We need a 200 W AC servo motor for the axes of small robots and machines. Our customers already own the drives, so it has to work with those: 200 V class, 1.6 A continuous, 6.9 A at the crest. I want 0.64 N m at 3000 r/min, 1.91 N m for short peaks and 5000 r/min at the top. The drive reads 17-bit absolute position over an RS-485 pair, supplies 5 V, and has a 3.6 V battery so that turns are still counted with the power off. Keep rotor inertia under 0.15 kg cm² and cogging under 3% of rated torque, because these axes start, stop and creep all day.

It bolts to the usual 60 mm servo face: 50 h7 pilot 3 mm high, four M4 screws on a 70 mm circle driven from the motor side, and an 11 h6 shaft ending 30 mm from the face with a 4 mm key and an M4 end thread. Behind the face we have 90 mm. Only the lead outlets may stick out of the 60 mm square, on one side, to no more than 50 mm from the axis. Keep it under 1 kg. It gets two short leads with Mini-Universal MATE-N-LOK plugs, 4-way for power and 9-way for the encoder.

Belts put 245 N sideways on the middle of the shaft end, and there can be 98 N along it either way. Under the side load the bearings should last 15,000 hours at 3000 r/min. Rooms reach 40 °C and machines get hosed, so IP65 except at the shaft opening and the plugs. We'll make 100,000 a year. It's a mid-priced product: cost counts, but not at the expense of smooth running.

# The design

**What the drive and the belt decide**

The drive fixes the winding. At 1.6 A I need 0.64 N m, so at least 0.40 N m per ampere. At the 6.9 A crest, 4.9 A rms, I need 1.91 N m, which is 0.39. The motor drives the shaft directly.

The belt fixes the bearings. With bearing centres 7.5 and 50.3 mm behind the mounting face, 245 N at 15 mm in front of it puts 245 × 65.3 / 42.8 = 374 N on the front bearing and 129 N on the rear one. So the large bearing goes in front, and the length left behind it holds the rotor, the small bearing and the encoder.

**Poles, teeth and the winding needle**

I choose eight surface magnets inside twelve teeth with one coil each. Four poles would halve the drive's frequency, but each pole would carry twice the flux. The ring behind the teeth is 2.26 mm deep at its thinnest. I estimate 0.85 T over a magnet's 8 × 24.5 mm face, or 0.17 mWb a pole. With eight poles the ring carries half of that through 2.26 × 24.5 mm, about 1.5 T; four poles would ask for 3 T, far past saturation.

The stator could be one ring of sheets or twelve separate teeth. The shoes leave slot mouths of 1.1 mm, which is too narrow for a needle laying 0.46 mm wire, and wider mouths raise cogging. So each tooth is its own stack, wound in the open, then dovetailed to its neighbours and laser-welded. Each stack has 70 sheets of 0.35 mm M270-35A, locked by half-sheared dimples in the die, with a pierced last sheet that parts one stack from the next.

A coil has 86 turns of 0.4 mm wire, and four in series make a phase. Torque per ampere is 3 × 4.44 × 200 Hz × 0.866 × 344 turns × 0.166 mWb / 314 rad/s = 0.42 N m. Rated torque then takes 1.5 A, and the peak takes 4.5 A rms, or 6.4 A at the crest. At 5000 r/min the magnets induce about 127 V rms between lines, 180 V at the crest, against the drive's 283 V link.

The magnets have a crown of R7, so the gap opens toward their edges and cogging falls. The gap is 0.6 mm from magnet to bore and 0.4 mm over the glass tape. At 5000 r/min a 4.1 g magnet pulls outward with 0.0041 × 524² × 0.0123 = 14 N, an easy load for glue and tape. The magnets add 0.05 kg cm² of inertia, the core with the shaft inside it 0.045, and everything else about 0.035.

**Holding the stator and losing the heat**

One die-cast pot could serve as both flange and frame. Over 44.5 mm, a draft of 1.5 degrees takes 1.2 mm off each side, too much from a wall that is 3 mm at the flats. I use a 6063-T6 extrusion, sawn and bored, between an A380 flange and an A380 rear bracket. The castings are shallow, and only their fitting faces and holes are machined. At this volume the dies are well used.

The frame is heated to 150 °C and dropped over the 54.09 mm stator. Its 54 mm bore grips by 0.09 mm cold. At 100 °C aluminium has outgrown steel by 54 × 80 × 11.5e-6 = 0.05 mm, so 0.04 mm is left. Even at 3 MPa of pressure and friction of 0.1, that holds about 34 N m.

The corners are hollowed to R5 along the body behind the flange. An M4 socket head, 7 mm across, passes with 1.5 mm to spare. Eight M3 screws join flange and bracket to the frame, four from each end.

**One bearing fixed, one sliding**

If both bearings were clamped, then in a motor warmed by 80 K the aluminium case would outgrow the steel shaft by 43 × 80 × 11.5e-6 = 0.04 mm and load them against each other. So the front 6002 is fixed: its inner ring sits between a shaft collar and a snap ring, and its outer ring is clamped by a stainless retainer. The rear 608 slides against a wave washer of 60 N, and an O-ring discourages its outer ring from creeping.

The 42CrMo4 shaft is turned, then ground on its seats. At its 11 mm shoulder the belt causes 245 × 12.5 / 131 = 23 MPa of bending; even tripled for a notch, that is under a quarter of this steel's fatigue limit. At peak torque the key's side sees 347 N over 18 × 1.5 mm, 13 MPa.

**Seventeen bits in 23 mm**

One fine track would need 32,768 lines for 131,072 counts. At 13 mm radius that is a pitch of 2.5 µm, hopeless across a running gap of 0.8 mm. Three coarse tracks do it: 256 lines, each divided into 512, give the counts; 255 lines differ by one per turn, and 240 by sixteen, so together they tell which line is being read. A lamp in a PPS base shines through the glass disc onto a sensor on the board. A ring magnet on the hub serves the battery-fed turn counter. A galvanised steel plate lies between the encoder and the motor.

The disc is centred under a camera to 0.003 mm. That is still 0.003 / 13 = 0.23 mrad, about five counts. Seventeen bits are resolution here, not accuracy.

**Leads, water and earth**

A ring-shaped FR4 board joins the coils in star, and its tongue rises through a notch in the frame to meet the phase cores. The live pins and their wire stay 2.0 mm from the frame. The earth core goes to a lug on the frame and has slack, so it is the last to part. Each jacket has a rubber bush for water and a crimp ring next to it for pull. Collars on both moulded covers stop their screws, so the gaskets are squeezed by a set amount. The outlet cover's screws go into blind holes.

**Order of assembly and service**

The teeth are wound, joined, soldered to the ring board and varnished, and the frame goes on hot. Wave washer and O-ring are laid in the bracket. The rotor is built with its bearings, flange and retainer, and the housing is guided down over it. The power outlet is closed next. The disc hub is then pressed on with an anvil under the shaft's tip, so neither bearing carries that force. Disc, board and encoder cover follow. At the final test the zero of commutation is stored.

Four screws free the encoder cover, and a loop in the cores lets it be laid aside. Changing a bearing means disturbing the disc, so that is factory work.

**Check against the brief**

- Rated 0.64 and peak 1.91 N m: not shown yet. The spare current is 5% and 7%, but 0.85 T is an estimate, hot magnets lose nearly a tenth of their field, and saturation at the peak could use up the rest. A field calculation must settle it before release, then a test; a shortfall needs a longer stack.
- 5000 r/min: the voltage suffices; to be tested.
- Position and turn count: 131,072 counts a turn, with the error above; to be tested with the drive. The interpolator, RS-485 driver and turn counter aren't on the board in the model yet, and the drive's protocol must come from the buyer.
- Inertia: met, 0.13 of 0.15 kg cm².
- Cogging: estimated at 7 to 11 mN m, under 2%; to be tested.
- Mounting face, shaft and plugs: met, with a 50 h7 pilot 3 mm high, four 4.5 mm holes for M4 screws on a 70 mm circle, an 11 h6 shaft end at 30 mm with 4 mm key and M4 thread, and 4-way and 9-way plugs.
- Length: met, 79.6 of 90 mm over the cover screws. Outlets: met, 43 mm from the axis; the encoder lead itself arches to about 50 mm where it bends forward, and the buyer must say whether the limit counts it. The rest of the body stays within the 60 mm square.
- Mass: met by calculation, 0.82 kg with leads.
- Bearing life under the side load: met by calculation for each bearing on its own, missed for the pair. The front one, rated at 5.6 kN, lasts (5600 / 374)³ million turns, about 18,600 hours. The rear one carries 129 N and the washer's 60 N, equivalent to about 185 N against a rating of 3.3 kN, and lasts some 30,000 hours. Together they reach only some 12,000 of the 15,000 hours. Grease life has yet to be worked out. If 98 N also pulls the shaft forward, adding to the washer's 60 N, the front bearing's equivalent load is about 480 N and its life drops to some 9,000 hours. Both shortfalls stay open: a front bearing rated at 6.7 kN would bring the pair past 15,000 hours under the side load, but with constant thrust only the front one would reach that, and the pair some 11,000. The buyer must say how often the thrust acts.
- 98 N thrust: carried both ways by the 6002. Pushed backward, it exceeds the washer's preload, so the shaft can shift by the bearing's end play. That is a few tenths at most, against the encoder's gap of 0.8 mm.
- 40 °C: a phase is 344 turns of about 73 mm, which makes 3.4 ohm. Hot, the copper loses 3 × 1.6² × 3.4 × 1.35 = 35 W. I estimate a rise of 70 K, so 110 °C in a class F winding; to be tested. At that rise still air takes only about 15 W off the body, so the machine's plate must draw off the rest, and its size has to be worked out. There is no thermal sensor, so the drive must estimate overload.
- IP65: to be tested. The shaft opening has an empty 28 mm seal recess.
- Cost: not costed. Centring each disc and picking a shim for each motor are the expensive steps.

There is no brake, so an axis that can fall needs one elsewhere.

design.py (build123d, millimetres) builds the pieces and their assembly, and ends with product, the parts list, where each made piece names the folder of its shop programs. Its other words: bodies: what moves as one, the first standing still; joins: how the copies of a body hold; joints: a tree, each at 0 in the pose drawn; flexible: thin and springy; cables: drawn only; order: each copy with the way it comes from, and how far; show: about six seconds of the product at work; stands: false if it is held, hung or bolted down; mounted: what a wall, door or bench holds; part_of: the larger machine; in_place: wound, tied or threaded where it sits; carries: the load of its use; yearly: how many are made in a year; spec: the ratings, loads, sizes and flows of such a product; drives: what moves each axis; tools: tool points with their payload; tolerances: datums, sizes and fits that matter, by piece. Part 1 of 2:

FILE: design.py
"""200 W AC servo motor with a 60 mm flange, 17-bit encoder and flying leads.

Motor coordinates: Z runs back along the shaft from the mounting face, Y is up.
"""
from math import cos, radians, sin, sqrt, tan

from build123d import *


# Case
SIZE = 60
HALF = SIZE / 2
FLAT_HALF = 19.3
RELIEF_CORNER = 20
RELIEF_R = 5
EDGE_R = 2
FLANGE_T = 6.5
FLANGE_R = 4
FRAME_START = 7.5
FRAME_END = 52
BRACKET_END = 56.5
CAST_DRAFT = 1.5
CORE_DRAFT = 3
CASE_SCREW_R = 31
CASE_SCREW_ANGLE = 31
COVER_SCREW_ANGLE = 90 - CASE_SCREW_ANGLE
CASE_SCREW_X = CASE_SCREW_R * cos(radians(CASE_SCREW_ANGLE))
CASE_SCREW_Y = CASE_SCREW_R * sin(radians(CASE_SCREW_ANGLE))
CASE_TAP_DEPTH = 7.5
CASE_DRILL_DEPTH = 9
TIP_ROOM = 1  # under the tips of the cover screws
M3_CLEAR = 3.4
M25_CLEAR = 2.9
LEAD_IN = 0.3
LENGTH_BAND = 0.05  # each way, on the lengths that set the wave washer's height and the retainer's nip

# Mounting face of a 60 mm servo flange: pilot 50 h7, four M4 screws on a 70 circle
PILOT_D = 50
PILOT_H = 3
BOLT_CIRCLE = 70
BOLT_HOLE = 4.5
HEAD_POCKET_W = 7
HEAD_POCKET_DEPTH = 3.5
SEAL_RECESS_D = 28
SEAL_FLOOR = 0.5
SHAFT_OPENING_D = 18

# Bearings: bore, outside, width
FRONT_BEARING = (15, 32, 9)  # 6002, fixed
REAR_BEARING = (8, 22, 7)  # 608, sliding
FRONT_BEARING_Z = 3
FRONT_BEARING_END = FRONT_BEARING_Z + FRONT_BEARING[2]
REAR_BEARING_Z = 46.8
REAR_BEARING_END = REAR_BEARING_Z + REAR_BEARING[2]
JOURNAL_OVER = 0.004  # k5 journals in the inner rings
LIP_END = 1.6
RETAINER = (44, 29, 1.2)  # clamps the front outer ring: outside, inside, thickness
RETAINER_NIP = 0.15  # the outer ring stands so far proud of its boss
RETAINER_SCREW_R = 18.6
RETAINER_THREAD = (2.5, 5.5, 6.5)  # blind: size, tapped and drilled depth
RETAINER_BOSS_D = 5.2
SHAFT_RING = (17.6, 14.3, 1)  # DIN 471 for 15 mm: outside, groove, thickness
SHAFT_RING_EYE = (3.6, 1.7, 14)  # outside, hole, degrees off the middle of the gap
GROOVE_PLAY = 0.1
WAVE_WASHER = (21.6, 17, 0.35)
WAVE_GAP = 1.1  # fitted height of the wave washer
WAVE_PRELOAD = 0.25  # how far its crests stand beyond the fitted height
O_RING = (21.5, 1)  # keeps the sliding outer ring from creeping round: bore, cord
O_RING_GROOVE = (23.6, 1.3)
O_RING_Z = REAR_BEARING_Z + 2

# Inside of flange and bracket
FRONT_BOSS_D = 38
FRONT_BOSS_END = FRONT_BEARING_END - RETAINER_NIP
FRONT_SPIGOT_D = 53
FRONT_SPIGOT_H = 2
FRONT_POCKET_R = (22.8, 24.8)  # at its floor and at its mouth
FRONT_POCKET_FLOOR = 1
FRONT_RIBS = 8
RIB_W = 2
RIB_FILLET = 0.6
REAR_BOSS_D = 27
REAR_BOSS_START = 46
REAR_SPIGOT_D = 56  # its bore in the frame stands 2 off the live pins
REAR_SPIGOT_H = 1.5
REAR_POCKET_R = 26.6
REAR_WEB = 2.5
REAR_RIBS = {90: 5, 0: 5, 45: RIB_W, -45: RIB_W}  # angle and width; the wide ones feed the boss from the gate and take the base screws
REAR_OPENING_D = 12
SPIGOT_PLAY = 0.03
LEAD_NOTCH_W = 13.3
LEAD_NOTCH_L = 6
LEAD_NOTCH_R = 2.5
BRACKET_SEAT_W = 34.6  # machined flush with the frame under the outlet gasket

# Stator: twelve separately wound teeth
TEETH = 12
TOOTH_PITCH = 360 / TEETH
STATOR_D = 54
STATOR_SHRINK = 0.09  # the frame goes on at 150 C, and still grips by 0.04 at 100 C
CORE_D = STATOR_D + STATOR_SHRINK
STATOR_BORE = 29
SHEET = 0.35
SHEETS = 70
STACK = SHEETS * SHEET
CORE_START = 19.5
CORE_END = CORE_START + STACK
CORE_SEAT_END = CORE_END + 0.5
DIMPLE = (1.2, 0.2)  # half-sheared interlock of the sheets: diameter, height
DIMPLE_PRESS = 0.02
TOOTH_DIMPLES = [(18, 0), (23.5, 0)]
TOOTH_W = 4.2
SHOE_X = 15.4  # back of the pole shoe
SHOE_HALF = 3.2
YOKE_X = 23.7  # inner face of the yoke
DOVETAIL = (25.3, 26.2, 0.6, 0.2)  # its neck from and to along the joint, height, flare
WELD_GROOVE = 0.25  # sinks the laser seam of each joint below the outside
YOKE_SLOT = (25.7, 2, 1)  # takes the pegs of the insulators: place, length, width
BOBBIN_PLAY = 0.04
BOBBIN_PEG_L = 1.5
BOBBIN_DRAFT = 0.5
BOBBIN_H = 4.5
BOBBIN_CROWN = 1.5
BOBBIN_R = 26.3
BOBBIN_HALF = (3.7, 5.9)  # inner and outer cheek
BLOCK_H = 3.2  # terminal block
LINER_T = 0.2
LINER_BEND = 0.2
LINER_OVER = 3  # beyond each end of the stack
LINER_GAP = 0.04  # off the middle of the slot
LINER_PLAY = 0.02
LINER_LAP = (18, 21)  # of its two flaps, from and to along the middle of the slot
PIN_D = 1
PIN_PRESS = 0.01
PIN_COLLAR = (1.8, 0.3)  # carries the connection ring
PIN_X = 24.9
PIN_Y = 2.5
PIN_FOOT = 0.9
PIN_L = 5
WIRE_D = 0.46  # 0.4 wire over its grade 2 enamel
COIL_X = (15.7, 23.4)
COIL_BUILD = 2.85  # seven layers
COIL_GAP = LINER_GAP + 2 * LINER_T + LINER_PLAY  # off the middle of the slot
RING_D = (53, 30)  # connection ring
RING_TONGUE = (13, 37)  # clocks the stator in the frame's notch and carries the phases out: width, tip
RING_T = 1
RING_Z = CORE_END + BOBBIN_H
RING_HOLE = 1.2
FILM = (55.6, 43, 0.25)  # keeps the live pins from the bracket
FILM_Z = CORE_END + PIN_FOOT + PIN_L
PHASE_PITCH = 4.5  # of the solder holes in the tongue

# Rotor: eight surface magnets
POLES = 8
ROTOR_SEAT_D = 14
ROTOR_PRESS = 0.06  # over the ground crests of the seat's straight knurl
ROTOR_DIMPLE_R = 8.9
ROTOR_FLATS = 21.4
NIB_H = 0.6  # locates the magnets
MAGNET_W = 8
MAGNET_D = 27.8
MAGNET_CROWN_R = 7  # opens the gap toward the edges, which keeps cogging under 2% of the rated torque
MAGNET_GLUE = 0.03
WRAP_T = 0.2
BALANCE_D = 26
BALANCE_T = 1
ROTOR_ANGLE = 12

# Shaft: end 11 h6 with an ISO 773 key and an M4 centre hole
SHAFT_D = 11
SHAFT_L = 30
SHOULDER_D = 14
SHOULDER_Z = -2.5
SHOULDER_FILLET = 1
JOURNAL_START = 0.3
COLLAR_D = 19
SEAT_END = 45.8
REAR_SHOULDER_D = 11
STUB_D = 6  # carries the disc hub
STUB_PRESS = 0.015
STUB_START = 55.5
SHAFT_END = 62.5
KEY = (4, 4, 18)
KEYWAY_W = 3.98  # 4 P9
KEYWAY_L = 20
KEYWAY_FLOOR = 3
END_THREAD = (4, 8, 11)  # size, tapped and drilled depth
STUB_THREAD = (2.5, 7, 8.5)
SHAFT_CENTRES = (4.8, 3)  # mouths of the 60 degree centres, front and rear

# Encoder
SHIELD_T = 0.5
SHIELD_D = 42
SHIELD_PEG_HOLE = 2.2
BASE_Z = BRACKET_END + SHIELD_T
BASE_D = 41
BASE_WALL = 1.6
DECK_H = 7
DECK_OPENING_D = 12
FOOT_R = 23.5
FOOT_W = 7
PEGS = [(19.3, 0), (-18.3, 0)]  # unequal, so that the base fits one way
PEG_D = 2
PEG_FLATS = 1.6  # on one peg of each pair, so that the base may shrink
PEG_L = 2.5
POST_R = 19
POST_D = 4.6
POST_H = 12.3
BOARD_PEGS = {(18.3, 0): 1.5, (-18.3, 0): 2.2}  # place and diameter; they locate the board, one way only
BOARD_PEG_POST_D = 3.6
BOARD_PEG_L = 1.8
PILOT_HOLE = 1.8  # for 2.2 mm thread-forming screws
ST22_CLEAR = 2.4
MOULD_DRAFT = 1
MOULD_FILLET = 0.5
TRACK_R = 13
LAMP = (4.7, 5.5, 4.8)  # TO-46 can: diameter, rim, height
LAMP_RIM_T = 0.3
LAMP_LEG = (0.5, 2, 2.54)  # diameter, length, pitch
LAMP_Z = 60.2
LAMP_SLEEVE_D = 7.4
LAMP_SLOT = (4.5, 2.4)  # way out for the lamp's wires
GAP_SHIM = (5.9, 3, 0.3)  # DIN 988, picked from 0.1 to 0.6 to set the disc 0.8 off the mask
HUB_SEAT = SHAFT_END + GAP_SHIM[2]
HUB_START = 57.5
HUB_D = 10
HUB_FLANGE = (17, 1.2)
HUB_FLOOR = 2
HUB_RECESS_D = 5
DISC_Z = 66
DISC_D = 31
DISC_T = 1
DISC_BORE = 10.4  # room to centre the tracks, and for elastic glue between glass and aluminium
DISC_TRACKS = ((TRACK_R - 1.3, 240), (TRACK_R, 256), (TRACK_R + 1.3, 255))  # radius and lines: segment, master, nonius
TURN_MAGNET = (15, 1)
GLUE_PLAY = 0.04
BOARD_Z = BASE_Z + POST_H
BOARD_D = 44
BOARD_T = 1.2
SENSOR = (5, 1)
MASK_T = 0.5
SOCKET = (4.25, 2.9, 1)  # JST SH side entry: depth, height, pitch
LEAD_SOCKET_AT = (12, 2)  # its mouth faces away from the lead, which reaches it in a loop
LAMP_SOCKET_Y = -15
SOCKET_PLUG_OUT = 2

# Encoder cover and cable clamp
GASKET_T = 1
GASKET_LIP = (0.8, 16, 1.2)  # keeps the gasket in the cover's rim: thickness, length, height
COVER_SQUEEZE = 0.2
COVER_Z = BRACKET_END + GASKET_T - COVER_SQUEEZE
STOP_D = 5  # collars that take a cover's screws past its gasket
STOP_HOLE = STOP_D + 0.1
COVER_END = 77.2
COVER_WALL = 2
CLAMP_RIB = (4, 23.4)  # takes a clamp screw inside the cover: width at the rim, lower edge
HEAD_NOTCH = (23.2, 12.4, 61)  # clears a case screw's head: corner x, y, and its end
HEAD_NOTCH_R = 2.5
HEAD_NOTCH_DRAFT = 4  # the mould's core shuts on the cavity in line with these walls
LOBE_WALL = 1.5
COVER_BOSS_R = 3.8  # round the cover screws
COVER_RELIEF = (17.2, 15.8)  # inside of the corner reliefs
COVER_CORE = (26, 15.3, 2.4)  # cores the lobe behind each notch: x, y, radius
CLAMP_W = 22
CLAMP_FOOT = (59.7, 76.9)
CLAMP_EAVES = (58.4, 79.5, 35.7)
CLAMP_RIDGE_Z = 71.5
CLAMP_SLOPE = 22
CLAMP_WALL = 2
CLAMP_DEPTH = 13
CLAMP_ROOM = (11.4, 2.2, 13.6)  # width, from and to up the slope
CABLE_HOLE_DEPTH = 14  # below the roof
CLAMP_HOLE_DEPTH = 14.7  # below the roof, blind
CLAMP_SCREW_X = 8
CLAMP_SCREW_AT = 6.8  # up the slope from the front eave
CLAMP_CABLE_AT = 8.3
ENCODER_CABLE_D = 6.5
ENCODER_BUSH = (11, 10.2, 3)  # keyed by the room in the clamp: width, length, corner radius
BUSH_SQUEEZE = 0.3  # of a bush on its lead, a side
ENCODER_BUSH_CRUSH = 0.6  # of its foot on the cover
CABLE_PLAY = 0.3
CLAMP_CABLE_HOLE = ENCODER_CABLE_D + CABLE_PLAY
COVER_CABLE_HOLE = 7.5  # passes the lead's board plug end on
CRIMP_RING = (1.8, 3, 0.4)  # anchors a jacket: flats over the lead's diameter, length, bite a side

# Power outlet
OUTLET_W = 36
OUTLET_Z = (22.5, 55)
OUTLET_R = 1
OUTLET_GASKET_T = 1.2
OUTLET_SQUEEZE = 0.3
OUTLET_Y = HALF + OUTLET_GASKET_T - OUTLET_SQUEEZE
OUTLET_TOP = 43
OUTLET_KNEE = 36.2
OUTLET_TOP_W = 30.4
OUTLET_TOP_END = 47.5
OUTLET_DRAFT = 3
OUTLET_WALL = 1.8
OUTLET_SCREW = (13, 35.5)
OUTLET_THREAD = (2.5, 3.7, 4.4)  # blind: size, tapped and drilled depth
OUTLET_POCKET_W = 6.6
OUTLET_POCKET_Y = 36
OUTLET_SEAT = (5.6, 35)  # counterbore: diameter, height of its floor
POWER_CABLE_D = 7
POWER_CABLE_Y = 35.3
PHASE_PADS = {phase: (k * PHASE_PITCH, POWER_CABLE_Y) for k, phase in enumerate("UVW", -1)}
BUSH_SEAT = (11, 6)  # width and length
POWER_BUSH = (11.2, 10.7, 4.3)  # squeezed, it fills 85% of its seat: width, height, length
OUTLET_RIB_T = 1.2
CRIMP_RING_PLAY = 0.2  # to the ribs before and behind it
EARTH_SCREW = (11.5, 44.5)
EARTH_WASHER = (6, 3.2, 0.4)  # DIN 6798 A; its teeth, which cut through the anodising, are drawn flat
LUG_T = 0.6
LUG_EYE = (5.5, 3.2)
LUG_BARREL = (2.6, 4)
LUG_MOUTH = (7.5, 0, 1.4)
OUTLET_WINDOW = (29.8, 40.5, 52)  # width, from and to
OUTLET_BAY_W = 12  # of the window, under the crimp ring

# Plugs: Mini-Universal MATE-N-LOK
PLUG_PITCH = 4.2
PLUG_BODY_L = 14
PLUG_TOWER = (3.6, 9.7)
PLUG_WALL = 0.7
PLUG_RIM = (1, 0.6, 1.8)  # at the wire end: overhang, thickness at its edge and at its root
PLUG_ENTRY = (3.2, 3)  # square mouth for each wire: width, depth
LATCH_W = 3.4
LATCH = [(0, 10.5), (2.2, 10.5), (2.2, 3), (4, 3), (4, 3.7), (3.4, 4.3), (3.8, 12), (3.6, 21), (2.6, 22), (1.2, 20), (1.2, 18.5), (2.4, 18.5), (2.4, 12.5), (0, 12.5)]  # off the body, and along it
CONTACT = (2, 19)
CONTACT_PIN = (1.4, 6)
CONTACT_Z = PLUG_ENTRY[1]

UP = (Align.CENTER, Align.CENTER, Align.MIN)
DOWN = (Align.CENTER, Align.CENTER, Align.MAX)


def turned(point, angle):
    """A point of a sketch, turned about the origin."""
    c, s = cos(radians(angle)), sin(radians(angle))
    return (point[0] * c - point[1] * s, point[0] * s + point[1] * c, *point[2:])


def pattern(radius, count, start=0):
    return [turned((radius, 0), start + 360 * k / count) for k in range(count)]


def four_times(corners):
    return [turned(corner, angle) for angle in (0, 90, 180, 270) for corner in corners]


def outline(corners):
    """A face from corners (x, y), or (x, y, radius) where they are rounded."""
    points = [corner[:2] for corner in corners]
    area = sum(a[0] * b[1] - a[1] * b[0] for a, b in zip(points, points[1:] + points[:1]))
    with BuildSketch(mode=Mode.PRIVATE) as sketch:
        with BuildLine():
            Polyline(points if area > 0 else points[::-1], close=True)
        make_face()
        for x, y, radius in (corner for corner in corners if len(corner) == 3):
            fillet(sketch.vertices().sort_by_distance((x, y, 0))[0], radius)
    return sketch.sketch.face()


def drafted(sketch, start, end, angle):
    """The sketch extruded along Z; from start to end its sides lean in by the draft angle."""
    way = (0, 0, 1 if end > start else -1)
    with BuildPart() as prisms:
        for face in sketch.faces():
            prism = Solid.extrude(Pos(0, 0, start) * face, (0, 0, end - start))
            add(prism.draft(prism.faces().filter_by(Axis.Z, reverse=True), Plane((0, 0, start), z_dir=way), angle))
    return prisms.part


def section(points):
    """Half a section (radius, z) that is revolved about Z."""
    return Plane.XZ * outline(points)


CASE_CORNERS = four_times([(HALF, FLAT_HALF, EDGE_R), (RELIEF_CORNER, RELIEF_CORNER, RELIEF_R), (FLAT_HALF, HALF, EDGE_R)])
FLANGE_CORNERS = four_times([(HALF, HALF, FLANGE_R)])
CASE_SCREWS = pattern(CASE_SCREW_R, 4, CASE_SCREW_ANGLE)
COVER_SCREWS = pattern(CASE_SCREW_R, 4, COVER_SCREW_ANGLE)
BOLTS = pattern(BOLT_CIRCLE / 2, 4, 45)
FEET = pattern(FOOT_R, 2)
RETAINER_SCREWS = pattern(RETAINER_SCREW_R, 4)
POSTS = pattern(POST_R, 4, 45)
TOOTH_ANGLES = [TOOTH_PITCH * (k + 0.5) for k in range(TEETH)]
PINS = [turned((PIN_X, side * PIN_Y), angle) for angle in TOOTH_ANGLES for side in (-1, 1)]
ROTOR_DIMPLES = pattern(ROTOR_DIMPLE_R, 4)
OUTLET_SCREWS = [(side * OUTLET_SCREW[0], OUTLET_SCREW[1]) for side in (-1, 1)]


def blind_hole(d, depth, tap_drill, drilled):
    """A tapped hole from z = 0 along +Z: thread at its major diameter, then the drill and its point."""
    point = tap_drill / 2 / tan(radians(70))
    return section([(0, 0), (d / 2, 0), (d / 2, depth), (tap_drill / 2, depth), (tap_drill / 2, drilled), (0, drilled + point)])


# ---------------------------------------------------------------- case

def rib_section(width, root, top):
    """A cast rib with draft, rounded into the floor that it stands on."""
    rise = top - root
    foot, under = width / 2 + abs(rise) * tan(radians(CORE_DRAFT)), root - rise / 10
    side = [(width / 2, top), (foot, root, RIB_FILLET), (foot + 1, root), (foot + 1, under)]
    return section(side + [(-corner[0], *corner[1:]) for corner in side[::-1]])


def flange_pockets():
    """The cast pockets of the flange: four for screw heads in front, eight between the ribs behind."""
    with BuildPart() as pockets:
        floor, mouth = FRONT_POCKET_FLOOR, FRAME_START + FRONT_SPIGOT_H + 1
        boss = FRONT_BOSS_D / 2
        lean = tan(radians(CORE_DRAFT))
        revolve(section([(boss + (FRONT_BOSS_END - floor) * lean, floor, 0.8), (FRONT_POCKET_R[0], floor, 0.8), (FRONT_POCKET_R[1], FRAME_START),
                         (FRONT_POCKET_R[1] + (mouth - FRAME_START) * lean, mouth), (boss + (FRONT_BOSS_END - mouth) * lean, mouth)]), Axis.Z)
        for k in range(FRONT_RIBS):
            extrude(Rot(0, 0, 360 * k / FRONT_RIBS) * rib_section(RIB_W, floor, FLANGE_T), amount=HALF, mode=Mode.SUBTRACT)
        with BuildSketch(Plane.XY.offset(-1)):
            for angle in (0, 90, 180, 270):
                with Locations(turned((CASE_SCREW_X + 4, CASE_SCREW_Y), angle)):
                    SlotCenterToCenter(8, HEAD_POCKET_W + 0.2, rotation=angle)
        extrude(amount=HEAD_POCKET_DEPTH + 1, taper=CORE_DRAFT)
    return pockets.part


def retainer_bosses(top):
    """Four bosses along the bearing boss, from the floor of the pockets, for the retainer's screws."""
    lean = tan(radians(CORE_DRAFT))
    foot = FRONT_POCKET_FLOOR - 0.5
    with BuildPart() as bosses:
        with Locations(*[(x, y, foot) for x, y in RETAINER_SCREWS]):
            Cone(*[RETAINER_BOSS_D / 2 + (FRONT_BOSS_END - z) * lean for z in (foot, top)], top - foot, align=UP)
    return bosses.part


def make_front_flange():
    bore, boss = FRONT_BEARING[1] / 2, FRONT_BOSS_D / 2
    spigot, spigot_end = (FRONT_SPIGOT_D - SPIGOT_PLAY) / 2, FRAME_START + FRONT_SPIGOT_H
    recess, opening, pilot = SEAL_RECESS_D / 2, SHAFT_OPENING_D / 2, PILOT_D / 2
    with BuildPart() as hole:
        revolve(blind_hole(*RETAINER_THREAD[:2], 2.05, RETAINER_THREAD[2]), Axis.Z)
    with BuildPart() as flange:
        add(drafted(outline(FLANGE_CORNERS), FLANGE_T, 0, CAST_DRAFT))
        add(drafted(outline(CASE_CORNERS), FLANGE_T, FRAME_START, CAST_DRAFT))
        # Pilot, spigot for the frame and bearing boss
        revolve(section([(0, -PILOT_H), (pilot - 0.5, -PILOT_H), (pilot, 0.5 - PILOT_H), (pilot, FRAME_START), (spigot, FRAME_START), (spigot, spigot_end - LEAD_IN),
                         (spigot - LEAD_IN, spigot_end), (boss + (FRONT_BOSS_END - spigot_end) * tan(radians(CORE_DRAFT)), spigot_end), (boss, FRONT_BOSS_END), (0, FRONT_BOSS_END)]), Axis.Z)
        add(flange_pockets(), mode=Mode.SUBTRACT)
        add(retainer_bosses(FRONT_BOSS_END))
        # Oil seal recess, shaft opening and bearing seat
        revolve(section([(0, -PILOT_H), (recess + 0.5, -PILOT_H), (recess, 0.5 - PILOT_H), (recess, SEAL_FLOOR), (opening, SEAL_FLOOR), (opening, LIP_END), (recess, LIP_END),
                         (recess, FRONT_BEARING_Z), (bore, FRONT_BEARING_Z), (bore, FRONT_BOSS_END - LEAD_IN), (bore + LEAD_IN, FRONT_BOSS_END), (0, FRONT_BOSS_END)]), Axis.Z, mode=Mode.SUBTRACT)
        with Locations(*BOLTS):
            Hole(BOLT_HOLE / 2)
        with Locations(*CASE_SCREWS):
            Hole(M3_CLEAR / 2)
        with Locations(*[(x, y, FRONT_BOSS_END) for x, y in RETAINER_SCREWS]):
            add(hole.part, rotation=(180, 0, 0), mode=Mode.SUBTRACT)
    return flange.part


def make_bearing_retainer():
    """Of austenitic steel, so that it passes over the magnets."""
    with BuildPart() as retainer:
        add(make_ring(*RETAINER))
        with Locations(*RETAINER_SCREWS):
            Hole(M25_CLEAR / 2)
    return retainer.part


def frame_bore():
    """Radius and z along the frame's bore from its rear end: the bracket's spigot, the stator's seat, and the step that the stator stops on."""
    front, seat, rear = FRONT_SPIGOT_D / 2, STATOR_D / 2, REAR_SPIGOT_D / 2
    corners = [(rear + LEAD_IN, FRAME_END), (rear, FRAME_END - LEAD_IN), (rear, CORE_SEAT_END + rear - seat), (seat, CORE_SEAT_END), (seat, CORE_START), (front, CORE_START),
               (front, FRAME_START + LEAD_IN), (front + LEAD_IN, FRAME_START)]
    return [(r, z - FRAME_START) for r, z in corners]


def make_frame():
    length = FRAME_END - FRAME_START
    with BuildPart() as hole:
        revolve(blind_hole(3, CASE_TAP_DEPTH, 2.5, CASE_DRILL_DEPTH), Axis.Z)
    with BuildPart() as outlet_hole:
        revolve(blind_hole(*OUTLET_THREAD[:2], 2.05, OUTLET_THREAD[2]), Axis.Z)
    with BuildPart() as frame:
        extrude(outline(CASE_CORNERS), amount=length)
        revolve(section([(0, length), *frame_bore(), (0, 0)]), Axis.Z, mode=Mode.SUBTRACT)
        with Locations(*CASE_SCREWS):
            add(hole.part, mode=Mode.SUBTRACT)
        with Locations(*[(x, y, length) for x, y in CASE_SCREWS]):
            add(hole.part, rotation=(180, 0, 0), mode=Mode.SUBTRACT)
        with Locations(*[(x, y, length) for x, y in COVER_SCREWS]):
            Hole(M3_CLEAR / 2, TIP_ROOM)
        # Notch for the tongue of the connection ring and tapped hole for the earth lug, both inside the gasket
        with BuildSketch(Plane.XZ.offset(-HALF)):
            with Locations((0, length)):
                RectangleRounded(LEAD_NOTCH_W, 2 * LEAD_NOTCH_L, LEAD_NOTCH_R)
            with Locations((EARTH_SCREW[0], EARTH_SCREW[1] - FRAME_START)):
                Circle(3 / 2)
        extrude(amount=10, mode=Mode.SUBTRACT)
        # The outlet cover's screws stand in the wet, so their holes are blind
        with Locations(*[(x, HALF, z - FRAME_START) for x, z in OUTLET_SCREWS]):
            add(outlet_hole.part, rotation=(90, 0, 0), mode=Mode.SUBTRACT)
    return frame.part


def bracket_pockets():
    """The cast pockets inside the rear bracket."""
    lean = tan(radians(CORE_DRAFT))
    boss, boss_start = REAR_BOSS_D / 2, REAR_BOSS_START - FRAME_END
    floor, mouth = BRACKET_END - FRAME_END - REAR_WEB, -REAR_SPIGOT_H - 1
    with BuildPart() as pockets:
        revolve(section([(boss + (floor - boss_start) * lean, floor, 0.8), (REAR_POCKET_R - (floor - mouth) * lean, floor, 0.8), (REAR_POCKET_R, mouth), (boss + (mouth - boss_start) * lean, mouth)]), Axis.Z)
        for angle, width in REAR_RIBS.items():
            extrude(Rot(0, 0, angle) * rib_section(width, floor, 0), amount=HALF, both=True, mode=Mode.SUBTRACT)
    return pockets.part


def make_rear_bracket():
    thick, boss_start = BRACKET_END - FRAME_END, REAR_BOSS_START - FRAME_END
    spigot, boss, bore = (REAR_SPIGOT_D - SPIGOT_PLAY) / 2, REAR_BOSS_D / 2, REAR_BEARING[1] / 2
    floor = REAR_BEARING_END + WAVE_GAP - FRAME_END
    with BuildPart() as bracket:
        add(drafted(outline(CASE_CORNERS), 0, thick, CAST_DRAFT))
        with Locations((0, HALF)):
            Box(BRACKET_SEAT_W, 1, thick, align=(Align.CENTER, Align.MAX, Align.MIN))
        revolve(section([(0, 0), (spigot, 0), (spigot, LEAD_IN - REAR_SPIGOT_H), (spigot - LEAD_IN, -REAR_SPIGOT_H),
                         (boss - (REAR_SPIGOT_H + boss_start) * tan(radians(CORE_DRAFT)), -REAR_SPIGOT_H), (boss, boss_start), (0, boss_start)]), Axis.Z)
        add(bracket_pockets(), mode=Mode.SUBTRACT)
        revolve(section([(0, boss_start), (bore + LEAD_IN, boss_start), (bore, boss_start + LEAD_IN), (bore, floor), (REAR_OPENING_D / 2, floor), (REAR_OPENING_D / 2, thick), (0, thick)]), Axis.Z, mode=Mode.SUBTRACT)
        with Locations((0, 0, O_RING_Z - FRAME_END)):
            Cylinder(O_RING_GROOVE[0] / 2, O_RING_GROOVE[1], mode=Mode.SUBTRACT)
        with BuildSketch():
            with Locations(*CASE_SCREWS):
                Circle(M3_CLEAR / 2)
            with Locations(*COVER_SCREWS):
                Circle(3 / 2)
            with Locations(*FEET):
                Circle(2.5 / 2)
            with Locations(*PEGS):
                Circle(PEG_D / 2)
        extrude(amount=thick, mode=Mode.SUBTRACT)
    return bracket.part


# ---------------------------------------------------------------- stator

def interlocked(blank, dimples):
    """A sheet whose half-sheared dimples press into those of the next."""
    d, height = DIMPLE
    with BuildPart() as sheet:
        extrude(blank, amount=SHEET)
        with Locations(*[(x, y, SHEET) for x, y in dimples]):
            Cylinder(d / 2, height, align=UP)
        with Locations(*dimples):
            Cylinder((d - DIMPLE_PRESS) / 2, height, align=UP, mode=Mode.SUBTRACT)
    return sheet.part


def pierced(blank, dimples):
    """The sheet that ends a stack: it has holes in place of dimples, and so parts the stacks in the die."""
    with BuildPart() as sheet:
        extrude(blank, amount=SHEET)
        with Locations(*dimples):
            Hole((DIMPLE[0] - DIMPLE_PRESS) / 2)
    return sheet.part


def tooth_joint(side):
    """Corners along a segment's joint, from the slot outward: a dovetail on one side, its groove on the other, and half the groove for the weld."""
    start, end, height, flare = DOVETAIL
    play = 0.02 if side < 0 else 0
    inner = YOKE_X / cos(radians(TOOTH_PITCH / 2))
    corners = [(inner, 0), (start - play, 0), (start - flare - play, height + play, 0.2), (end + flare + play, height + play, 0.2), (end + play, 0),
               (CORE_D / 2 - WELD_GROOVE, 0), (sqrt((CORE_D / 2) ** 2 - WELD_GROOVE ** 2), -side * WELD_GROOVE)]
    return [turned(corner, side * TOOTH_PITCH / 2) for corner in corners]


def tooth_side(side):
    """Corners from the tip of the shoe, up the tooth, to the outside of the yoke."""
    tip = sqrt((STATOR_BORE / 2) ** 2 - SHOE_HALF ** 2)
    return [(tip, side * SHOE_HALF), (SHOE_X, side * SHOE_HALF, 0.2), (SHOE_X, side * TOOTH_W / 2), (YOKE_X, side * TOOTH_W / 2), *tooth_joint(side)]


def tooth_blank():
    with BuildSketch(mode=Mode.PRIVATE) as blank:
        add(outline([(0, 0), *tooth_side(-1), (STATOR_D, 0), *tooth_side(1)[::-1]]))
        Circle(CORE_D / 2, mode=Mode.INTERSECT)
        Circle(STATOR_BORE / 2, mode=Mode.SUBTRACT)
        with Locations((YOKE_SLOT[0], 0)):
            SlotOverall(*YOKE_SLOT[1:], rotation=90, mode=Mode.SUBTRACT)
    return blank.sketch


def make_stator_lamination():
    return interlocked(tooth_blank(), TOOTH_DIMPLES)


def make_stator_end_lamination():
    return pierced(tooth_blank(), TOOTH_DIMPLES)


def make_tooth_insulator():
    """The cap on one end of a tooth, flush with the slot's walls; X is radial, z = 0 lies on the end of the stack."""
    lean = tan(radians(BOBBIN_DRAFT))
    side = [(STATOR_BORE / 2, BOBBIN_HALF[0]), (SHOE_X, BOBBIN_HALF[0]), (SHOE_X, TOOTH_W / 2), (YOKE_X, TOOTH_W / 2), (YOKE_X, BOBBIN_HALF[1]), (STATOR_D, BOBBIN_HALF[1])]
    with BuildSketch(mode=Mode.PRIVATE) as plan:
        add(outline(side + [(x, -y) for x, y in side[::-1]]))
        Circle(BOBBIN_R, mode=Mode.INTERSECT)
    with BuildPart() as bobbin:
        add(drafted(plan.sketch, 0, BOBBIN_H, BOBBIN_DRAFT))
        # Winding channel over the crown, and the step that leaves the pins free for the wire
        channel = [(SHOE_X - z * lean, z) for z in (BOBBIN_H, BOBBIN_CROWN)] + [(YOKE_X + z * lean, z) for z in (BOBBIN_CROWN, BOBBIN_H)]
        extrude(section(channel), amount=8, both=True, mode=Mode.SUBTRACT)
        fillet(bobbin.edges().filter_by(Axis.X).filter_by_position(Axis.Z, BOBBIN_CROWN - 0.1, BOBBIN_CROWN + 0.1), MOULD_FILLET)
        with Locations(*[(PIN_X, way * PIN_Y, BLOCK_H) for way in (-1, 1)]):
            Box(4, 2.2, BOBBIN_H, align=UP, mode=Mode.SUBTRACT)
        with Locations(*[(PIN_X, way * PIN_Y, PIN_FOOT) for way in (-1, 1)]):
            Cylinder((PIN_D - PIN_PRESS) / 2, BOBBIN_H, align=UP, mode=Mode.SUBTRACT)
        with BuildSketch():
            with Locations((YOKE_SLOT[0], 0)):
                SlotOverall(*[size - 2 * BOBBIN_PLAY for size in YOKE_SLOT[1:]], rotation=90)
        extrude(amount=-BOBBIN_PEG_L)
        chamfer(bobbin.edges().group_by(Axis.Z)[0], 0.15)
    return bobbin.part


def slot_edge(x, gap):
    """The place at x that lies so far off the middle of the slot."""
    half = radians(TOOTH_PITCH / 2)
    return (x, x * tan(half) - gap / cos(half))


def liner_corners(inset):
    """The fold of a slot liner, so far inside its outer face: outer flap, shoe, tooth, yoke, inner flap."""
    shoe, yoke, flank, bend = SHOE_X + inset, YOKE_X - inset, TOOTH_W / 2 + inset, LINER_BEND + LINER_T - inset
    outer, inner = LINER_GAP + inset, LINER_GAP + LINER_T + LINER_PLAY + inset
    return [turned((LINER_LAP[1], -outer), TOOTH_PITCH / 2), (*slot_edge(shoe, outer), bend), (shoe, flank, bend), (yoke, flank, bend), (*slot_edge(yoke, inner), bend),
            turned((LINER_LAP[0], -inner), TOOTH_PITCH / 2)]


def make_slot_liner():
    """Closes one side of a coil off from the iron and from the next phase. The winding machine folds the film into the slot, and its flaps over the finished coil."""
    with BuildPart() as liner:
        extrude(outline(liner_corners(0) + liner_corners(LINER_T)[::-1]), amount=STACK / 2 + LINER_OVER, both=True)
        # Notches where the wire crosses the crowns
        with Locations(*[(0, 0, end * (STACK / 2 + BOBBIN_CROWN + LINER_OVER / 2)) for end in (-1, 1)]):
            Box(2 * STATOR_D, TOOTH_W + 2 * (LINER_BEND + LINER_T), LINER_OVER, mode=Mode.SUBTRACT)
    return liner.part


def make_coil():
    """Both ends are wrapped round the terminal pins; its 86 turns are one body"""
    width, length = TOOTH_W + 2 * LINER_T, STACK + 2 * BOBBIN_CROWN
    wrap_z = STACK / 2 + BLOCK_H + 0.05
    # Toward the shoe the slot narrows, and the layers are fewer
    thinnest = slot_edge(COIL_X[0], COIL_GAP)[1] - width / 2
    knee = COIL_X[0] + (COIL_BUILD - thinnest) / tan(radians(TOOTH_PITCH / 2))
    with BuildPart() as coil:
        for x, build in ((COIL_X[0], thinnest), (knee, COIL_BUILD), (COIL_X[1], COIL_BUILD)):
            with BuildSketch(Plane.YZ.offset(x)):
                RectangleRounded(width + 2 * build, length + 2 * build, build + 0.5)
        loft(ruled=True)
        Box(2 * STATOR_D, width, length, mode=Mode.SUBTRACT)
        with Locations(*[(PIN_X, side * PIN_Y, wrap_z) for side in (-1, 1)]):
            Cylinder(PIN_D / 2 + WIRE_D, 2 * WIRE_D, align=UP)
            with Locations((-2, 0, WIRE_D * 0.7)):
                Cylinder(WIRE_D / 2, 3.6, rotation=(0, 90, 0))
            Cylinder(PIN_D / 2, 2 * WIRE_D, align=UP, mode=Mode.SUBTRACT)
    return coil.part


def make_terminal_pin():
    """Its foot is knurled and drawn plain"""
    with BuildPart() as pin:
        Cylinder(PIN_D / 2, PIN_L, align=UP)
        chamfer(pin.edges().filter_by(GeomType.CIRCLE), 0.15)
        with Locations((0, 0, BOBBIN_H - PIN_FOOT)):
            Cylinder(PIN_COLLAR[0] / 2, PIN_COLLAR[1], align=DOWN)
    return pin.part


def make_connection_ring():
    with BuildPart() as ring:
        with BuildSketch() as plan:
            Circle(RING_D[0] / 2)
            Rectangle(*RING_TONGUE, align=(Align.CENTER, Align.MIN))
            fillet(plan.vertices().filter_by_position(Axis.Y, 1, RING_TONGUE[1]), 1)
            Circle(RING_D[1] / 2, mode=Mode.SUBTRACT)
            with Locations(*PINS, *PHASE_PADS.values()):
                Circle(RING_HOLE / 2, mode=Mode.SUBTRACT)
        extrude(amount=RING_T)
    return ring.part


def make_insulating_ring():
    with BuildPart() as film:
        Cylinder(FILM[0] / 2, FILM[2], align=UP)
        Hole(FILM[1] / 2)
    return film.part


# ---------------------------------------------------------------- rotor

def shaft_seats():
    """The ground seats as (diameter, from, to): drive end, front journal, rotor core, rear journal, disc hub."""
    return [(SHAFT_D, -SHAFT_L, SHOULDER_Z - SHOULDER_FILLET), (FRONT_BEARING[0] + JOURNAL_OVER, JOURNAL_START, FRONT_BEARING_END),
            (ROTOR_SEAT_D + ROTOR_PRESS, CORE_START - BALANCE_T, SEAT_END), (REAR_BEARING[0] + JOURNAL_OVER, REAR_BEARING_Z, STUB_START), (STUB_D + STUB_PRESS, STUB_START, SHAFT_END)]


def shaft_profile():
    """Radius and z of the shaft, from its tip to its rear end."""
    end, journal, seat, rear_journal, stub = (d / 2 for d, _, _ in shaft_seats())
    shoulder, collar, rear, collar_end = SHOULDER_D / 2, COLLAR_D / 2, REAR_SHOULDER_D / 2, CORE_START - BALANCE_T
    return [(end - 0.5, -SHAFT_L), (end, 0.5 - SHAFT_L), (end, SHOULDER_Z, SHOULDER_FILLET), (shoulder - LEAD_IN, SHOULDER_Z), (shoulder, SHOULDER_Z + LEAD_IN), (shoulder, JOURNAL_START),
            (journal, JOURNAL_START + 0.5), (journal, FRONT_BEARING_END), (collar, FRONT_BEARING_END), (collar, collar_end), (seat, collar_end),
            (seat, SEAT_END - 0.5), (seat - LEAD_IN, SEAT_END), (rear, SEAT_END), (rear, REAR_BEARING_Z), (rear_journal, REAR_BEARING_Z),
            (rear_journal, STUB_START - 0.5), (rear_journal - LEAD_IN, STUB_START), (stub, STUB_START), (stub, SHAFT_END - LEAD_IN), (stub - LEAD_IN, SHAFT_END)]


def make_shaft():
    with BuildPart() as shaft:
        revolve(section([(0, -SHAFT_L), *shaft_profile(), (0, SHAFT_END)]), Axis.Z)
        with BuildSketch(Plane.XY.offset(FRONT_BEARING_Z)):
            Circle(COLLAR_D / 2)
            Circle(SHAFT_RING[1] / 2, mode=Mode.SUBTRACT)
        extrude(amount=-SHAFT_RING[2] - GROOVE_PLAY, mode=Mode.SUBTRACT)
        with BuildSketch(Plane.XZ.offset(-KEYWAY_FLOOR)):
            with Locations((0, -SHAFT_L)):
                SlotOverall(2 * KEYWAY_L, KEYWAY_W, rotation=90)
        extrude(amount=-KEY[1], mode=Mode.SUBTRACT)
        revolve(Pos(0, 0, -SHAFT_L) * blind_hole(END_THREAD[0], END_THREAD[1], 3.3, END_THREAD[2]), Axis.Z, mode=Mode.SUBTRACT)
        revolve(Location((0, 0, SHAFT_END), (180, 0, 0)) * blind_hole(STUB_THREAD[0], STUB_THREAD[1], 2.05, STUB_THREAD[2]), Axis.Z, mode=Mode.SUBTRACT)
        # Countersinks, which are also the centres for grinding
        front, rear = (mouth / 2 for mouth in SHAFT_CENTRES)
        with Locations((0, 0, -SHAFT_L)):
            Cone(front, 0, front / tan(radians(30)), align=UP, mode=Mode.SUBTRACT)
        with Locations((0, 0, SHAFT_END)):
            Cone(0, rear, rear / tan(radians(30)), align=DOWN, mode=Mode.SUBTRACT)
    return shaft.part


def make_key():
    with BuildPart() as key:
        Box(*KEY, align=(Align.CENTER, Align.MIN, Align.MIN))
        chamfer(key.edges(), 0.2)
    return key.part


def rotor_corners():
    """An octagon with a nib between each two magnets."""
    flat, half = ROTOR_FLATS / 2, MAGNET_W / 2 + 0.05
    pole = [(flat + NIB_H, -half, 0.2), (flat, -half), (flat, half), (flat + NIB_H, half, 0.2)]
    return [turned(corner, 360 * k / POLES) for k in range(POLES) for corner in pole]


def rotor_blank():
    with BuildSketch(mode=Mode.PRIVATE) as blank:
        add(outline(rotor_corners()))
        Circle(ROTOR_SEAT_D / 2, mode=Mode.SUBTRACT)
    return blank.sketch


def make_rotor_lamination():
    return interlocked(rotor_blank(), ROTOR_DIMPLES)


def make_rotor_end_lamination():
    return pierced(rotor_blank(), ROTOR_DIMPLES)


def make_balance_plate():
    with BuildPart() as plate:
        Cylinder(BALANCE_D / 2, BALANCE_T, align=UP)
        Hole(ROTOR_SEAT_D / 2)
    return plate.part


def make_magnet():
    with BuildPart() as magnet:
        with BuildSketch():
            with Locations((MAGNET_D / 2 - MAGNET_CROWN_R, 0)):
                Circle(MAGNET_CROWN_R)
            with Locations((ROTOR_FLATS / 2 + MAGNET_GLUE, 0)):
                Rectangle(MAGNET_D, MAGNET_W, align=(Align.MIN, Align.CENTER), mode=Mode.INTERSECT)
        extrude(amount=STACK)
    return magnet.part


def make_magnet_wrap():
    """The tape lies on the crowns and runs straight from one to the next."""
    centre, slant = MAGNET_D / 2 - MAGNET_CROWN_R, cos(radians(180 / POLES))
    with BuildPart() as wrap:
        for radius, mode in ((MAGNET_CROWN_R + WRAP_T, Mode.ADD), (MAGNET_CROWN_R, Mode.SUBTRACT)):
            extrude(outline([(x, y, radius) for x, y in pattern(centre + radius / slant, POLES)]), amount=STACK, mode=mode)
    return wrap.part


def make_ring(outside, inside, thickness):
    with BuildPart() as ring:
        Cylinder(outside / 2, thickness, align=UP)
        Hole(inside / 2)
    return ring.part


def make_snap_ring():
    """DIN 471, with two eyes for the pliers; its band is drawn of even width"""
    (outside, groove, thickness), (eye, hole, angle) = SHAFT_RING, SHAFT_RING_EYE
    eyes = [turned((0, -(groove + eye) / 2 - 0.1), side * angle) for side in (-1, 1)]
    with BuildPart() as ring:
        with BuildSketch():
            Circle(outside / 2)
            Circle(groove / 2, mode=Mode.SUBTRACT)
            add(outline([(0, 0), *[(2 * x, 2 * y) for x, y in eyes]]), mode=Mode.SUBTRACT)
            with Locations(*eyes):
                Circle(eye / 2)
                Circle(hole / 2, mode=Mode.SUBTRACT)
        extrude(amount=thickness)
    return ring.part


def make_o_ring():
    bore, cord = O_RING
    with BuildPart() as ring:
        Torus((bore + cord) / 2, cord / 2)
    return ring.part


def make_wave_washer():
    """Three waves, drawn at their free height about z = 0."""
    outside, inside, thickness = WAVE_WASHER
    rise = (WAVE_GAP + 2 * WAVE_PRELOAD - thickness) / 2
    with BuildPart() as washer:
        for start in (0, 120, 240):
            for angle in range(start, start + 121, 10):
                centre = (*turned(((outside + inside) / 4, 0), angle), rise * cos(radians(3 * angle)))
                with BuildSketch(Plane(centre, x_dir=(*turned((1, 0), angle), 0), z_dir=(*turned((0, 1), angle), 0))):
                    Rectangle((outside - inside) / 2, thickness)
            loft()
    return washer.part


def raceway(bore, outside, width, play):
    """The track that the balls run in, between the two rings."""
    with BuildPart() as track:
        with Locations((0, 0, width / 2)):
            Torus((bore + outside) / 4, 0.14 * (outside - bore) + play)
    return track.part


def make_inner_ring(bore, outside, width):
    with BuildPart() as ring:
        add(make_ring(bore + 0.32 * (outside - bore), bore, width))
        add(raceway(bore, outside, width, 0.02), mode=Mode.SUBTRACT)
    return ring.part


def make_outer_ring(bore, outside, width):
    """The outer ring, in one with balls and seals"""
    lip, race = (bore + 0.32 * (outside - bore)) / 2 + 0.05, (outside - 0.27 * (outside - bore)) / 2
    with BuildPart() as ring:
        revolve(section([(lip, 0.3), (race, 0.3), (race, 0), (outside / 2, 0), (outside / 2, width), (race, width), (race, width - 0.3), (lip, width - 0.3)]), Axis.Z)
        add(raceway(bore, outside, width, 0))
    return ring.part


# ---------------------------------------------------------------- encoder

def make_encoder_shield():
    with BuildPart() as shield:
        with BuildSketch():
            Circle(SHIELD_D / 2)
            RectangleRounded(2 * FOOT_R + FOOT_W, FOOT_W, 2)
            Circle(REAR_OPENING_D / 2, mode=Mode.SUBTRACT)
            with Locations(*FEET):
                Circle(M25_CLEAR / 2, mode=Mode.SUBTRACT)
            with Locations(*PEGS):
                Circle(SHIELD_PEG_HOLE / 2, mode=Mode.SUBTRACT)
        extrude(amount=SHIELD_T)
    return shield.part

def base_hollow():
    """The room under the deck of the encoder base, with the lamp's seat and the slot for its wires."""
    under, seat = DECK_H - BASE_WALL, LAMP_Z + LAMP_RIM_T - BASE_Z
    with BuildPart() as hollow:
        with BuildSketch():
            Circle(BASE_D / 2 - BASE_WALL)
            with Locations(*POSTS):
                Circle(POST_D / 2, mode=Mode.SUBTRACT)
            with Locations(*PEGS):
                Circle(PEG_D / 2 + 0.6, mode=Mode.SUBTRACT)
        extrude(amount=under, taper=MOULD_DRAFT)
        fillet(hollow.edges().group_by(Axis.Z)[-1], MOULD_FILLET)
        with Locations((0, -TRACK_R, seat)):
            Cone(LAMP_SLEEVE_D / 2, LAMP_SLEEVE_D / 2 + 0.05, under - seat, align=UP, mode=Mode.SUBTRACT)
        with BuildSketch():
            with Locations((0, -BASE_D / 2)):
                Rectangle(LAMP_SLOT[0], 5)
        extrude(amount=LAMP_SLOT[1], taper=3 * MOULD_DRAFT)
    return hollow.part


def make_encoder_base():
    with BuildPart() as base:
        with BuildSketch():
            Circle(BASE_D / 2)
        extrude(amount=DECK_H, taper=MOULD_DRAFT)
        with BuildSketch():
            RectangleRounded(2 * FOOT_R + FOOT_W, FOOT_W, 2)
        extrude(amount=BASE_WALL, taper=MOULD_DRAFT)
        with BuildSketch():
            with Locations(*POSTS):
                Circle(POST_D / 2 + 0.2)
        extrude(amount=POST_H, taper=MOULD_DRAFT)
        add(base_hollow(), mode=Mode.SUBTRACT)
        with BuildSketch(Plane.XY.offset(DECK_H)):
            with Locations(*BOARD_PEGS):
                Circle(BOARD_PEG_POST_D / 2)
        extrude(amount=POST_H - DECK_H, taper=MOULD_DRAFT)
        for (x, y), d in BOARD_PEGS.items():
            with Locations((x, y, POST_H)):
                Cylinder(d / 2 - 0.02, BOARD_PEG_L, align=UP)
        chamfer(base.edges().group_by(Axis.Z)[-1], LEAD_IN)
        with Locations((*max(BOARD_PEGS, key=BOARD_PEGS.get), POST_H)), GridLocations(PEG_FLATS + PEG_D, 0, 2, 1):
            Box(PEG_D, BOARD_PEG_POST_D, BOARD_PEG_L, align=UP, mode=Mode.SUBTRACT)
        with Locations(*PEGS):
            Cylinder(PEG_D / 2 - 0.03, PEG_L, align=DOWN)
        chamfer(base.edges().group_by(Axis.Z)[0], LEAD_IN)
        with Locations(PEGS[1]), GridLocations(PEG_FLATS + PEG_D, 0, 2, 1):
            Box(PEG_D, PEG_D, PEG_L, align=DOWN, mode=Mode.SUBTRACT)
        Hole(DECK_OPENING_D / 2)
        with Locations((0, -TRACK_R)):
            Hole((LAMP[0] + GLUE_PLAY) / 2)
        with Locations(*FEET):
            Hole(M25_CLEAR / 2)
        with Locations(*POSTS):
            Hole(PILOT_HOLE / 2)
    return base.part


def hub_profile():
    """The outside of the hub, radius and z, from its front end."""
    hub, flange, seat = HUB_D / 2, HUB_FLANGE[0] / 2, DISC_Z - HUB_START
    end = seat + DISC_T + TURN_MAGNET[1]
    return [(hub - LEAD_IN, 0), (hub, LEAD_IN), (hub, seat - HUB_FLANGE[1]), (flange, seat - HUB_FLANGE[1]), (flange, seat), (hub, seat), (hub, end - LEAD_IN), (hub - LEAD_IN, end)]


def make_disc_hub():
    floor, end = HUB_SEAT - HUB_START, hub_profile()[-1][1]
    with BuildPart() as hub:
        revolve(section([*hub_profile(), (HUB_RECESS_D / 2, end), (HUB_RECESS_D / 2, floor + HUB_FLOOR), (M25_CLEAR / 2, floor + HUB_FLOOR), (M25_CLEAR / 2, floor),
                         (STUB_D / 2, floor), (STUB_D / 2, LEAD_IN), (STUB_D / 2 + LEAD_IN, 0)]), Axis.Z)
    return hub.part


def make_code_disc():
    """Every fourth line is drawn, four times as wide"""
    with BuildPart() as disc:
        add(make_ring(DISC_D, DISC_BORE, DISC_T))
        with BuildSketch(Plane.XY.offset(DISC_T)):
            for radius, lines in DISC_TRACKS:
                with Locations(*[Rot(0, 0, 360 * k / lines) * Pos(radius, 0) for k in range(0, lines, 4)]):
                    Rectangle(1, 0.6)
        extrude(amount=-0.05, mode=Mode.SUBTRACT)
    return disc.part


def make_lamp():
    can, rim, height = LAMP
    with BuildPart() as lamp:
        Cylinder(rim / 2, LAMP_RIM_T, align=UP)
        Cylinder(can / 2, height, align=UP)
        fillet(lamp.edges().sort_by(Axis.Z)[-1], 1)
        with GridLocations(LAMP_LEG[2], 0, 2, 1):
            Cylinder(LAMP_LEG[0] / 2, LAMP_LEG[1], align=DOWN)
    return lamp.part


def make_optical_sensor():
    with BuildPart() as sensor:
        Box(SENSOR[0], SENSOR[0], SENSOR[1], align=DOWN)
    return sensor.part


def make_mask():
    with BuildPart() as mask:
        Box(SENSOR[0], SENSOR[0], MASK_T, align=DOWN)
        with Locations((0, 0, -MASK_T)):
            with GridLocations(0.96, 1.3, 4, 3):
                Box(0.6, 1, 0.05, align=UP, mode=Mode.SUBTRACT)
    return mask.part


def make_encoder_board():
    with BuildPart() as board:
        Cylinder(BOARD_D / 2, BOARD_T, align=UP)
        with Locations(*POSTS):
            Hole(ST22_CLEAR / 2)
        for peg, d in BOARD_PEGS.items():
            with Locations(peg):
                Hole(d / 2)
    return board.part


def make_board_socket(ways):
    """JST SH side-entry socket; its mouth is at y = 0 and faces +Y."""
    depth, height, pitch = SOCKET
    with BuildPart() as socket:
        Box(ways * pitch + 2, depth, height, align=(Align.CENTER, Align.MAX, Align.MIN))
        with Locations((0, 0, 0.5)):
            Box(ways * pitch + 0.8, 3, height - 1, align=(Align.CENTER, Align.MAX, Align.MIN), mode=Mode.SUBTRACT)
    return socket.part


def make_board_plug(ways):
    _, height, pitch = SOCKET
    with BuildPart() as plug:
        with Locations((0, 0, 0.5)):
            Box(ways * pitch + 0.84, 3, height - 1, align=(Align.CENTER, Align.MAX, Align.MIN))
        with Locations((0, 0, 0.1)):
            Box(ways * pitch + 2, SOCKET_PLUG_OUT, height - 0.1, align=(Align.CENTER, Align.MIN, Align.MIN))
    return plug.part


# ---------------------------------------------------------------- encoder cover and clamp

SLOPE = Plane((0, CLAMP_EAVES[2], CLAMP_EAVES[0]), x_dir=(-1, 0, 0), z_dir=(0, cos(radians(CLAMP_SLOPE)), -sin(radians(CLAMP_SLOPE))))  # the clamp's front roof; its y runs up the slope
CLAMP_SCREWS = [(side * CLAMP_SCREW_X, CLAMP_SCREW_AT) for side in (-1, 1)]


def cover_top(z):
    """Height of the encoder cover's drafted top."""
    return HALF - (z - COVER_Z) * tan(radians(MOULD_DRAFT))


def cover_room():
    """The inside of the encoder cover at its rim: it steps round the screws; of the two ribs under the clamp, one runs into a notch's wall."""
    flat, notch_x, notch_y = HALF - COVER_WALL, HEAD_NOTCH[0] - LOBE_WALL, HEAD_NOTCH[1] - LOBE_WALL
    boss_x, boss_y = CASE_SCREW_Y - COVER_BOSS_R, CASE_SCREW_X - COVER_BOSS_R
    corners = four_times([(flat, notch_y, 1), (notch_x, notch_y, 1.5), (notch_x, COVER_RELIEF[0], 2), (COVER_RELIEF[1], boss_y, 2), (boss_x, boss_y, 1.5), (boss_x, flat, 0.9)])
    near, far, low = CLAMP_SCREW_X - CLAMP_RIB[0] / 2, CLAMP_SCREW_X + CLAMP_RIB[0] / 2, CLAMP_RIB[1]
    corners[6:7] = [(far, flat, 0.9), (far, low, 1), (near, low, 1), (near, flat, 1), (-near, flat, 1), (-near, low, 1)]
    return corners


def head_notches(depth):
    with BuildPart() as notches:
        x, y, _ = HEAD_NOTCH
        for angle in (0, 90, 180, 270):
            corners = [(x, y, HEAD_NOTCH_R), (HALF + 2, y), (HALF + 2, HALF - 6), (x, HALF - 6)]
            add(drafted(outline([turned(corner, angle) for corner in corners]), 0, depth, HEAD_NOTCH_DRAFT))
    return notches.part


def cover_hollow():
    """All that is open toward the rim of the encoder cover."""
    deep = COVER_END - COVER_Z - COVER_WALL
    with BuildPart() as hollow:
        add(drafted(outline(cover_room()), 0, deep, MOULD_DRAFT))
        add(head_notches(HEAD_NOTCH[2] - COVER_Z))
        with BuildSketch():
            x, y, radius = COVER_CORE
            with Locations(*[turned((x, y), angle) for angle in (0, 180, 270)]):
                Circle(radius)
            # The core beside the rib reaches up to it
            SlotCenterPoint((-(y + CLAMP_SCREW_X + CLAMP_RIB[0] / 2 + radius) / 2, x), (-y, x), 2 * radius)
        extrude(amount=deep, taper=MOULD_DRAFT)
        fillet(hollow.edges().group_by(Axis.Z)[-1], MOULD_FILLET)
    return hollow.part


def cover_moulding():
    length = COVER_END - COVER_Z
    with BuildPart() as cover:
        add(drafted(outline(CASE_CORNERS), 0, length, MOULD_DRAFT))
        fillet(cover.edges().group_by(Axis.Z)[-1], MOULD_FILLET)
        add(cover_hollow(), mode=Mode.SUBTRACT)
        with Locations(*[(x, y, BRACKET_END - COVER_Z) for x, y in COVER_SCREWS]):
            Cylinder(STOP_D / 2, COVER_Z - BRACKET_END, align=UP)
            Cone(M3_CLEAR / 2 + 0.15, M3_CLEAR / 2 - 0.05, COVER_END - BRACKET_END, align=UP, mode=Mode.SUBTRACT)
    return cover.part


def cover_holes():
    """Places on the clamp's roof, diameter, and depth below the roof."""
    return [([(0, CLAMP_CABLE_AT)], COVER_CABLE_HOLE, CABLE_HOLE_DEPTH), (CLAMP_SCREWS, PILOT_HOLE, CLAMP_HOLE_DEPTH)]


def make_encoder_cover():
    with BuildPart() as cover:
        add(cover_moulding())
        # Holes square to the clamp's roof: through for the lead, blind for both screws
        for spots, d, depth in cover_holes():
            with BuildSketch(Plane(Pos(0, 0, -COVER_Z) * SLOPE.location)):
                with Locations(*spots):
                    Circle(d / 2)
            extrude(amount=-depth, mode=Mode.SUBTRACT)
    return cover.part


def make_cover_gasket():
    with BuildPart() as gasket:
        extrude(outline(CASE_CORNERS), amount=GASKET_T)
        extrude(outline(cover_room()), amount=GASKET_T, mode=Mode.SUBTRACT)
        add(head_notches(GASKET_T), mode=Mode.SUBTRACT)
        with Locations(*COVER_SCREWS):
            Hole(STOP_HOLE / 2)
        with PolarLocations(HALF - COVER_WALL, 3, start_angle=180, angular_range=270):
            Box(*GASKET_LIP[:2], GASKET_T + GASKET_LIP[2], align=(Align.MAX, Align.CENTER, Align.MIN))
    return gasket.part


def gable():
    """The clamp from the side, in the coordinates of its roof: front foot, rear foot, rear eave, ridge, front eave."""
    front, rear, eaves = CLAMP_EAVES
    ridge = eaves + (CLAMP_RIDGE_Z - front) * tan(radians(CLAMP_SLOPE))
    corners = [*[(cover_top(z), z) for z in CLAMP_FOOT], (eaves, rear), (ridge, CLAMP_RIDGE_Z), (eaves, front)]
    return [tuple(SLOPE.to_local_coords(Vector(0, y, z)))[1:] for y, z in corners]


def clamp_hollow():
    """The room for the crimp ring and the bush, with a pocket before and behind each screw."""
    width, start, end = CLAMP_ROOM
    front, back, wide = CLAMP_SCREW_AT - ST22_CLEAR, CLAMP_SCREW_AT + ST22_CLEAR, CLAMP_W / 2 - LOBE_WALL
    side = [(wide, start, 0.8), (wide, front, 0.8), (width / 2, front, 1), (width / 2, back, 1), (wide, back, 1), (wide, end, 1)]
    with BuildPart() as hollow:
        add(drafted(outline(side + [(-x, y, r) for x, y, r in side[::-1]]), -CLAMP_DEPTH, -CLAMP_WALL, MOULD_DRAFT))
        fillet(hollow.edges().group_by(Axis.Z)[-1], MOULD_FILLET)
    return hollow.part


def make_cable_clamp():
    """Its front roof is z = 0; the foot is fitted to the drafted top of the cover."""
    half, lean = CLAMP_W / 2, CLAMP_DEPTH * tan(radians(MOULD_DRAFT)) / 2
    with BuildPart() as clamp:
        extrude(Plane.YZ * outline(gable()), amount=CLAMP_W, both=True)
        extrude(section([(half + lean, -CLAMP_DEPTH), (half - lean, 0), (lean - half, 0), (-half - lean, -CLAMP_DEPTH)]), amount=SIZE, both=True, mode=Mode.INTERSECT)
        add(clamp_hollow(), mode=Mode.SUBTRACT)
        with Locations((0, CLAMP_CABLE_AT)):
            CounterSinkHole(CLAMP_CABLE_HOLE / 2, CLAMP_CABLE_HOLE / 2 + LEAD_IN, counter_sink_angle=40)
        with Locations(*CLAMP_SCREWS):
            Cone(ST22_CLEAR / 2 + lean * 1.2, ST22_CLEAR / 2, CLAMP_DEPTH, align=DOWN, mode=Mode.SUBTRACT)
    return clamp.part


def make_crimp_ring(lead_d):
    """As it is crimped to a hexagon on the jacket."""
    over, length, bite = CRIMP_RING
    with BuildPart() as ring:
        with BuildSketch():
            RegularPolygon((lead_d + over) / 2, 6, major_radius=False)
            Circle(lead_d / 2 - bite, mode=Mode.SUBTRACT)
        extrude(amount=length)
    return ring.part


ENCODER_RING_PLACE = SLOPE.location * Pos(0, CLAMP_CABLE_AT, -CLAMP_WALL - CRIMP_RING[1])
ENCODER_BUSH_PLACE = ENCODER_RING_PLACE * Pos(0, 0, BUSH_SQUEEZE)
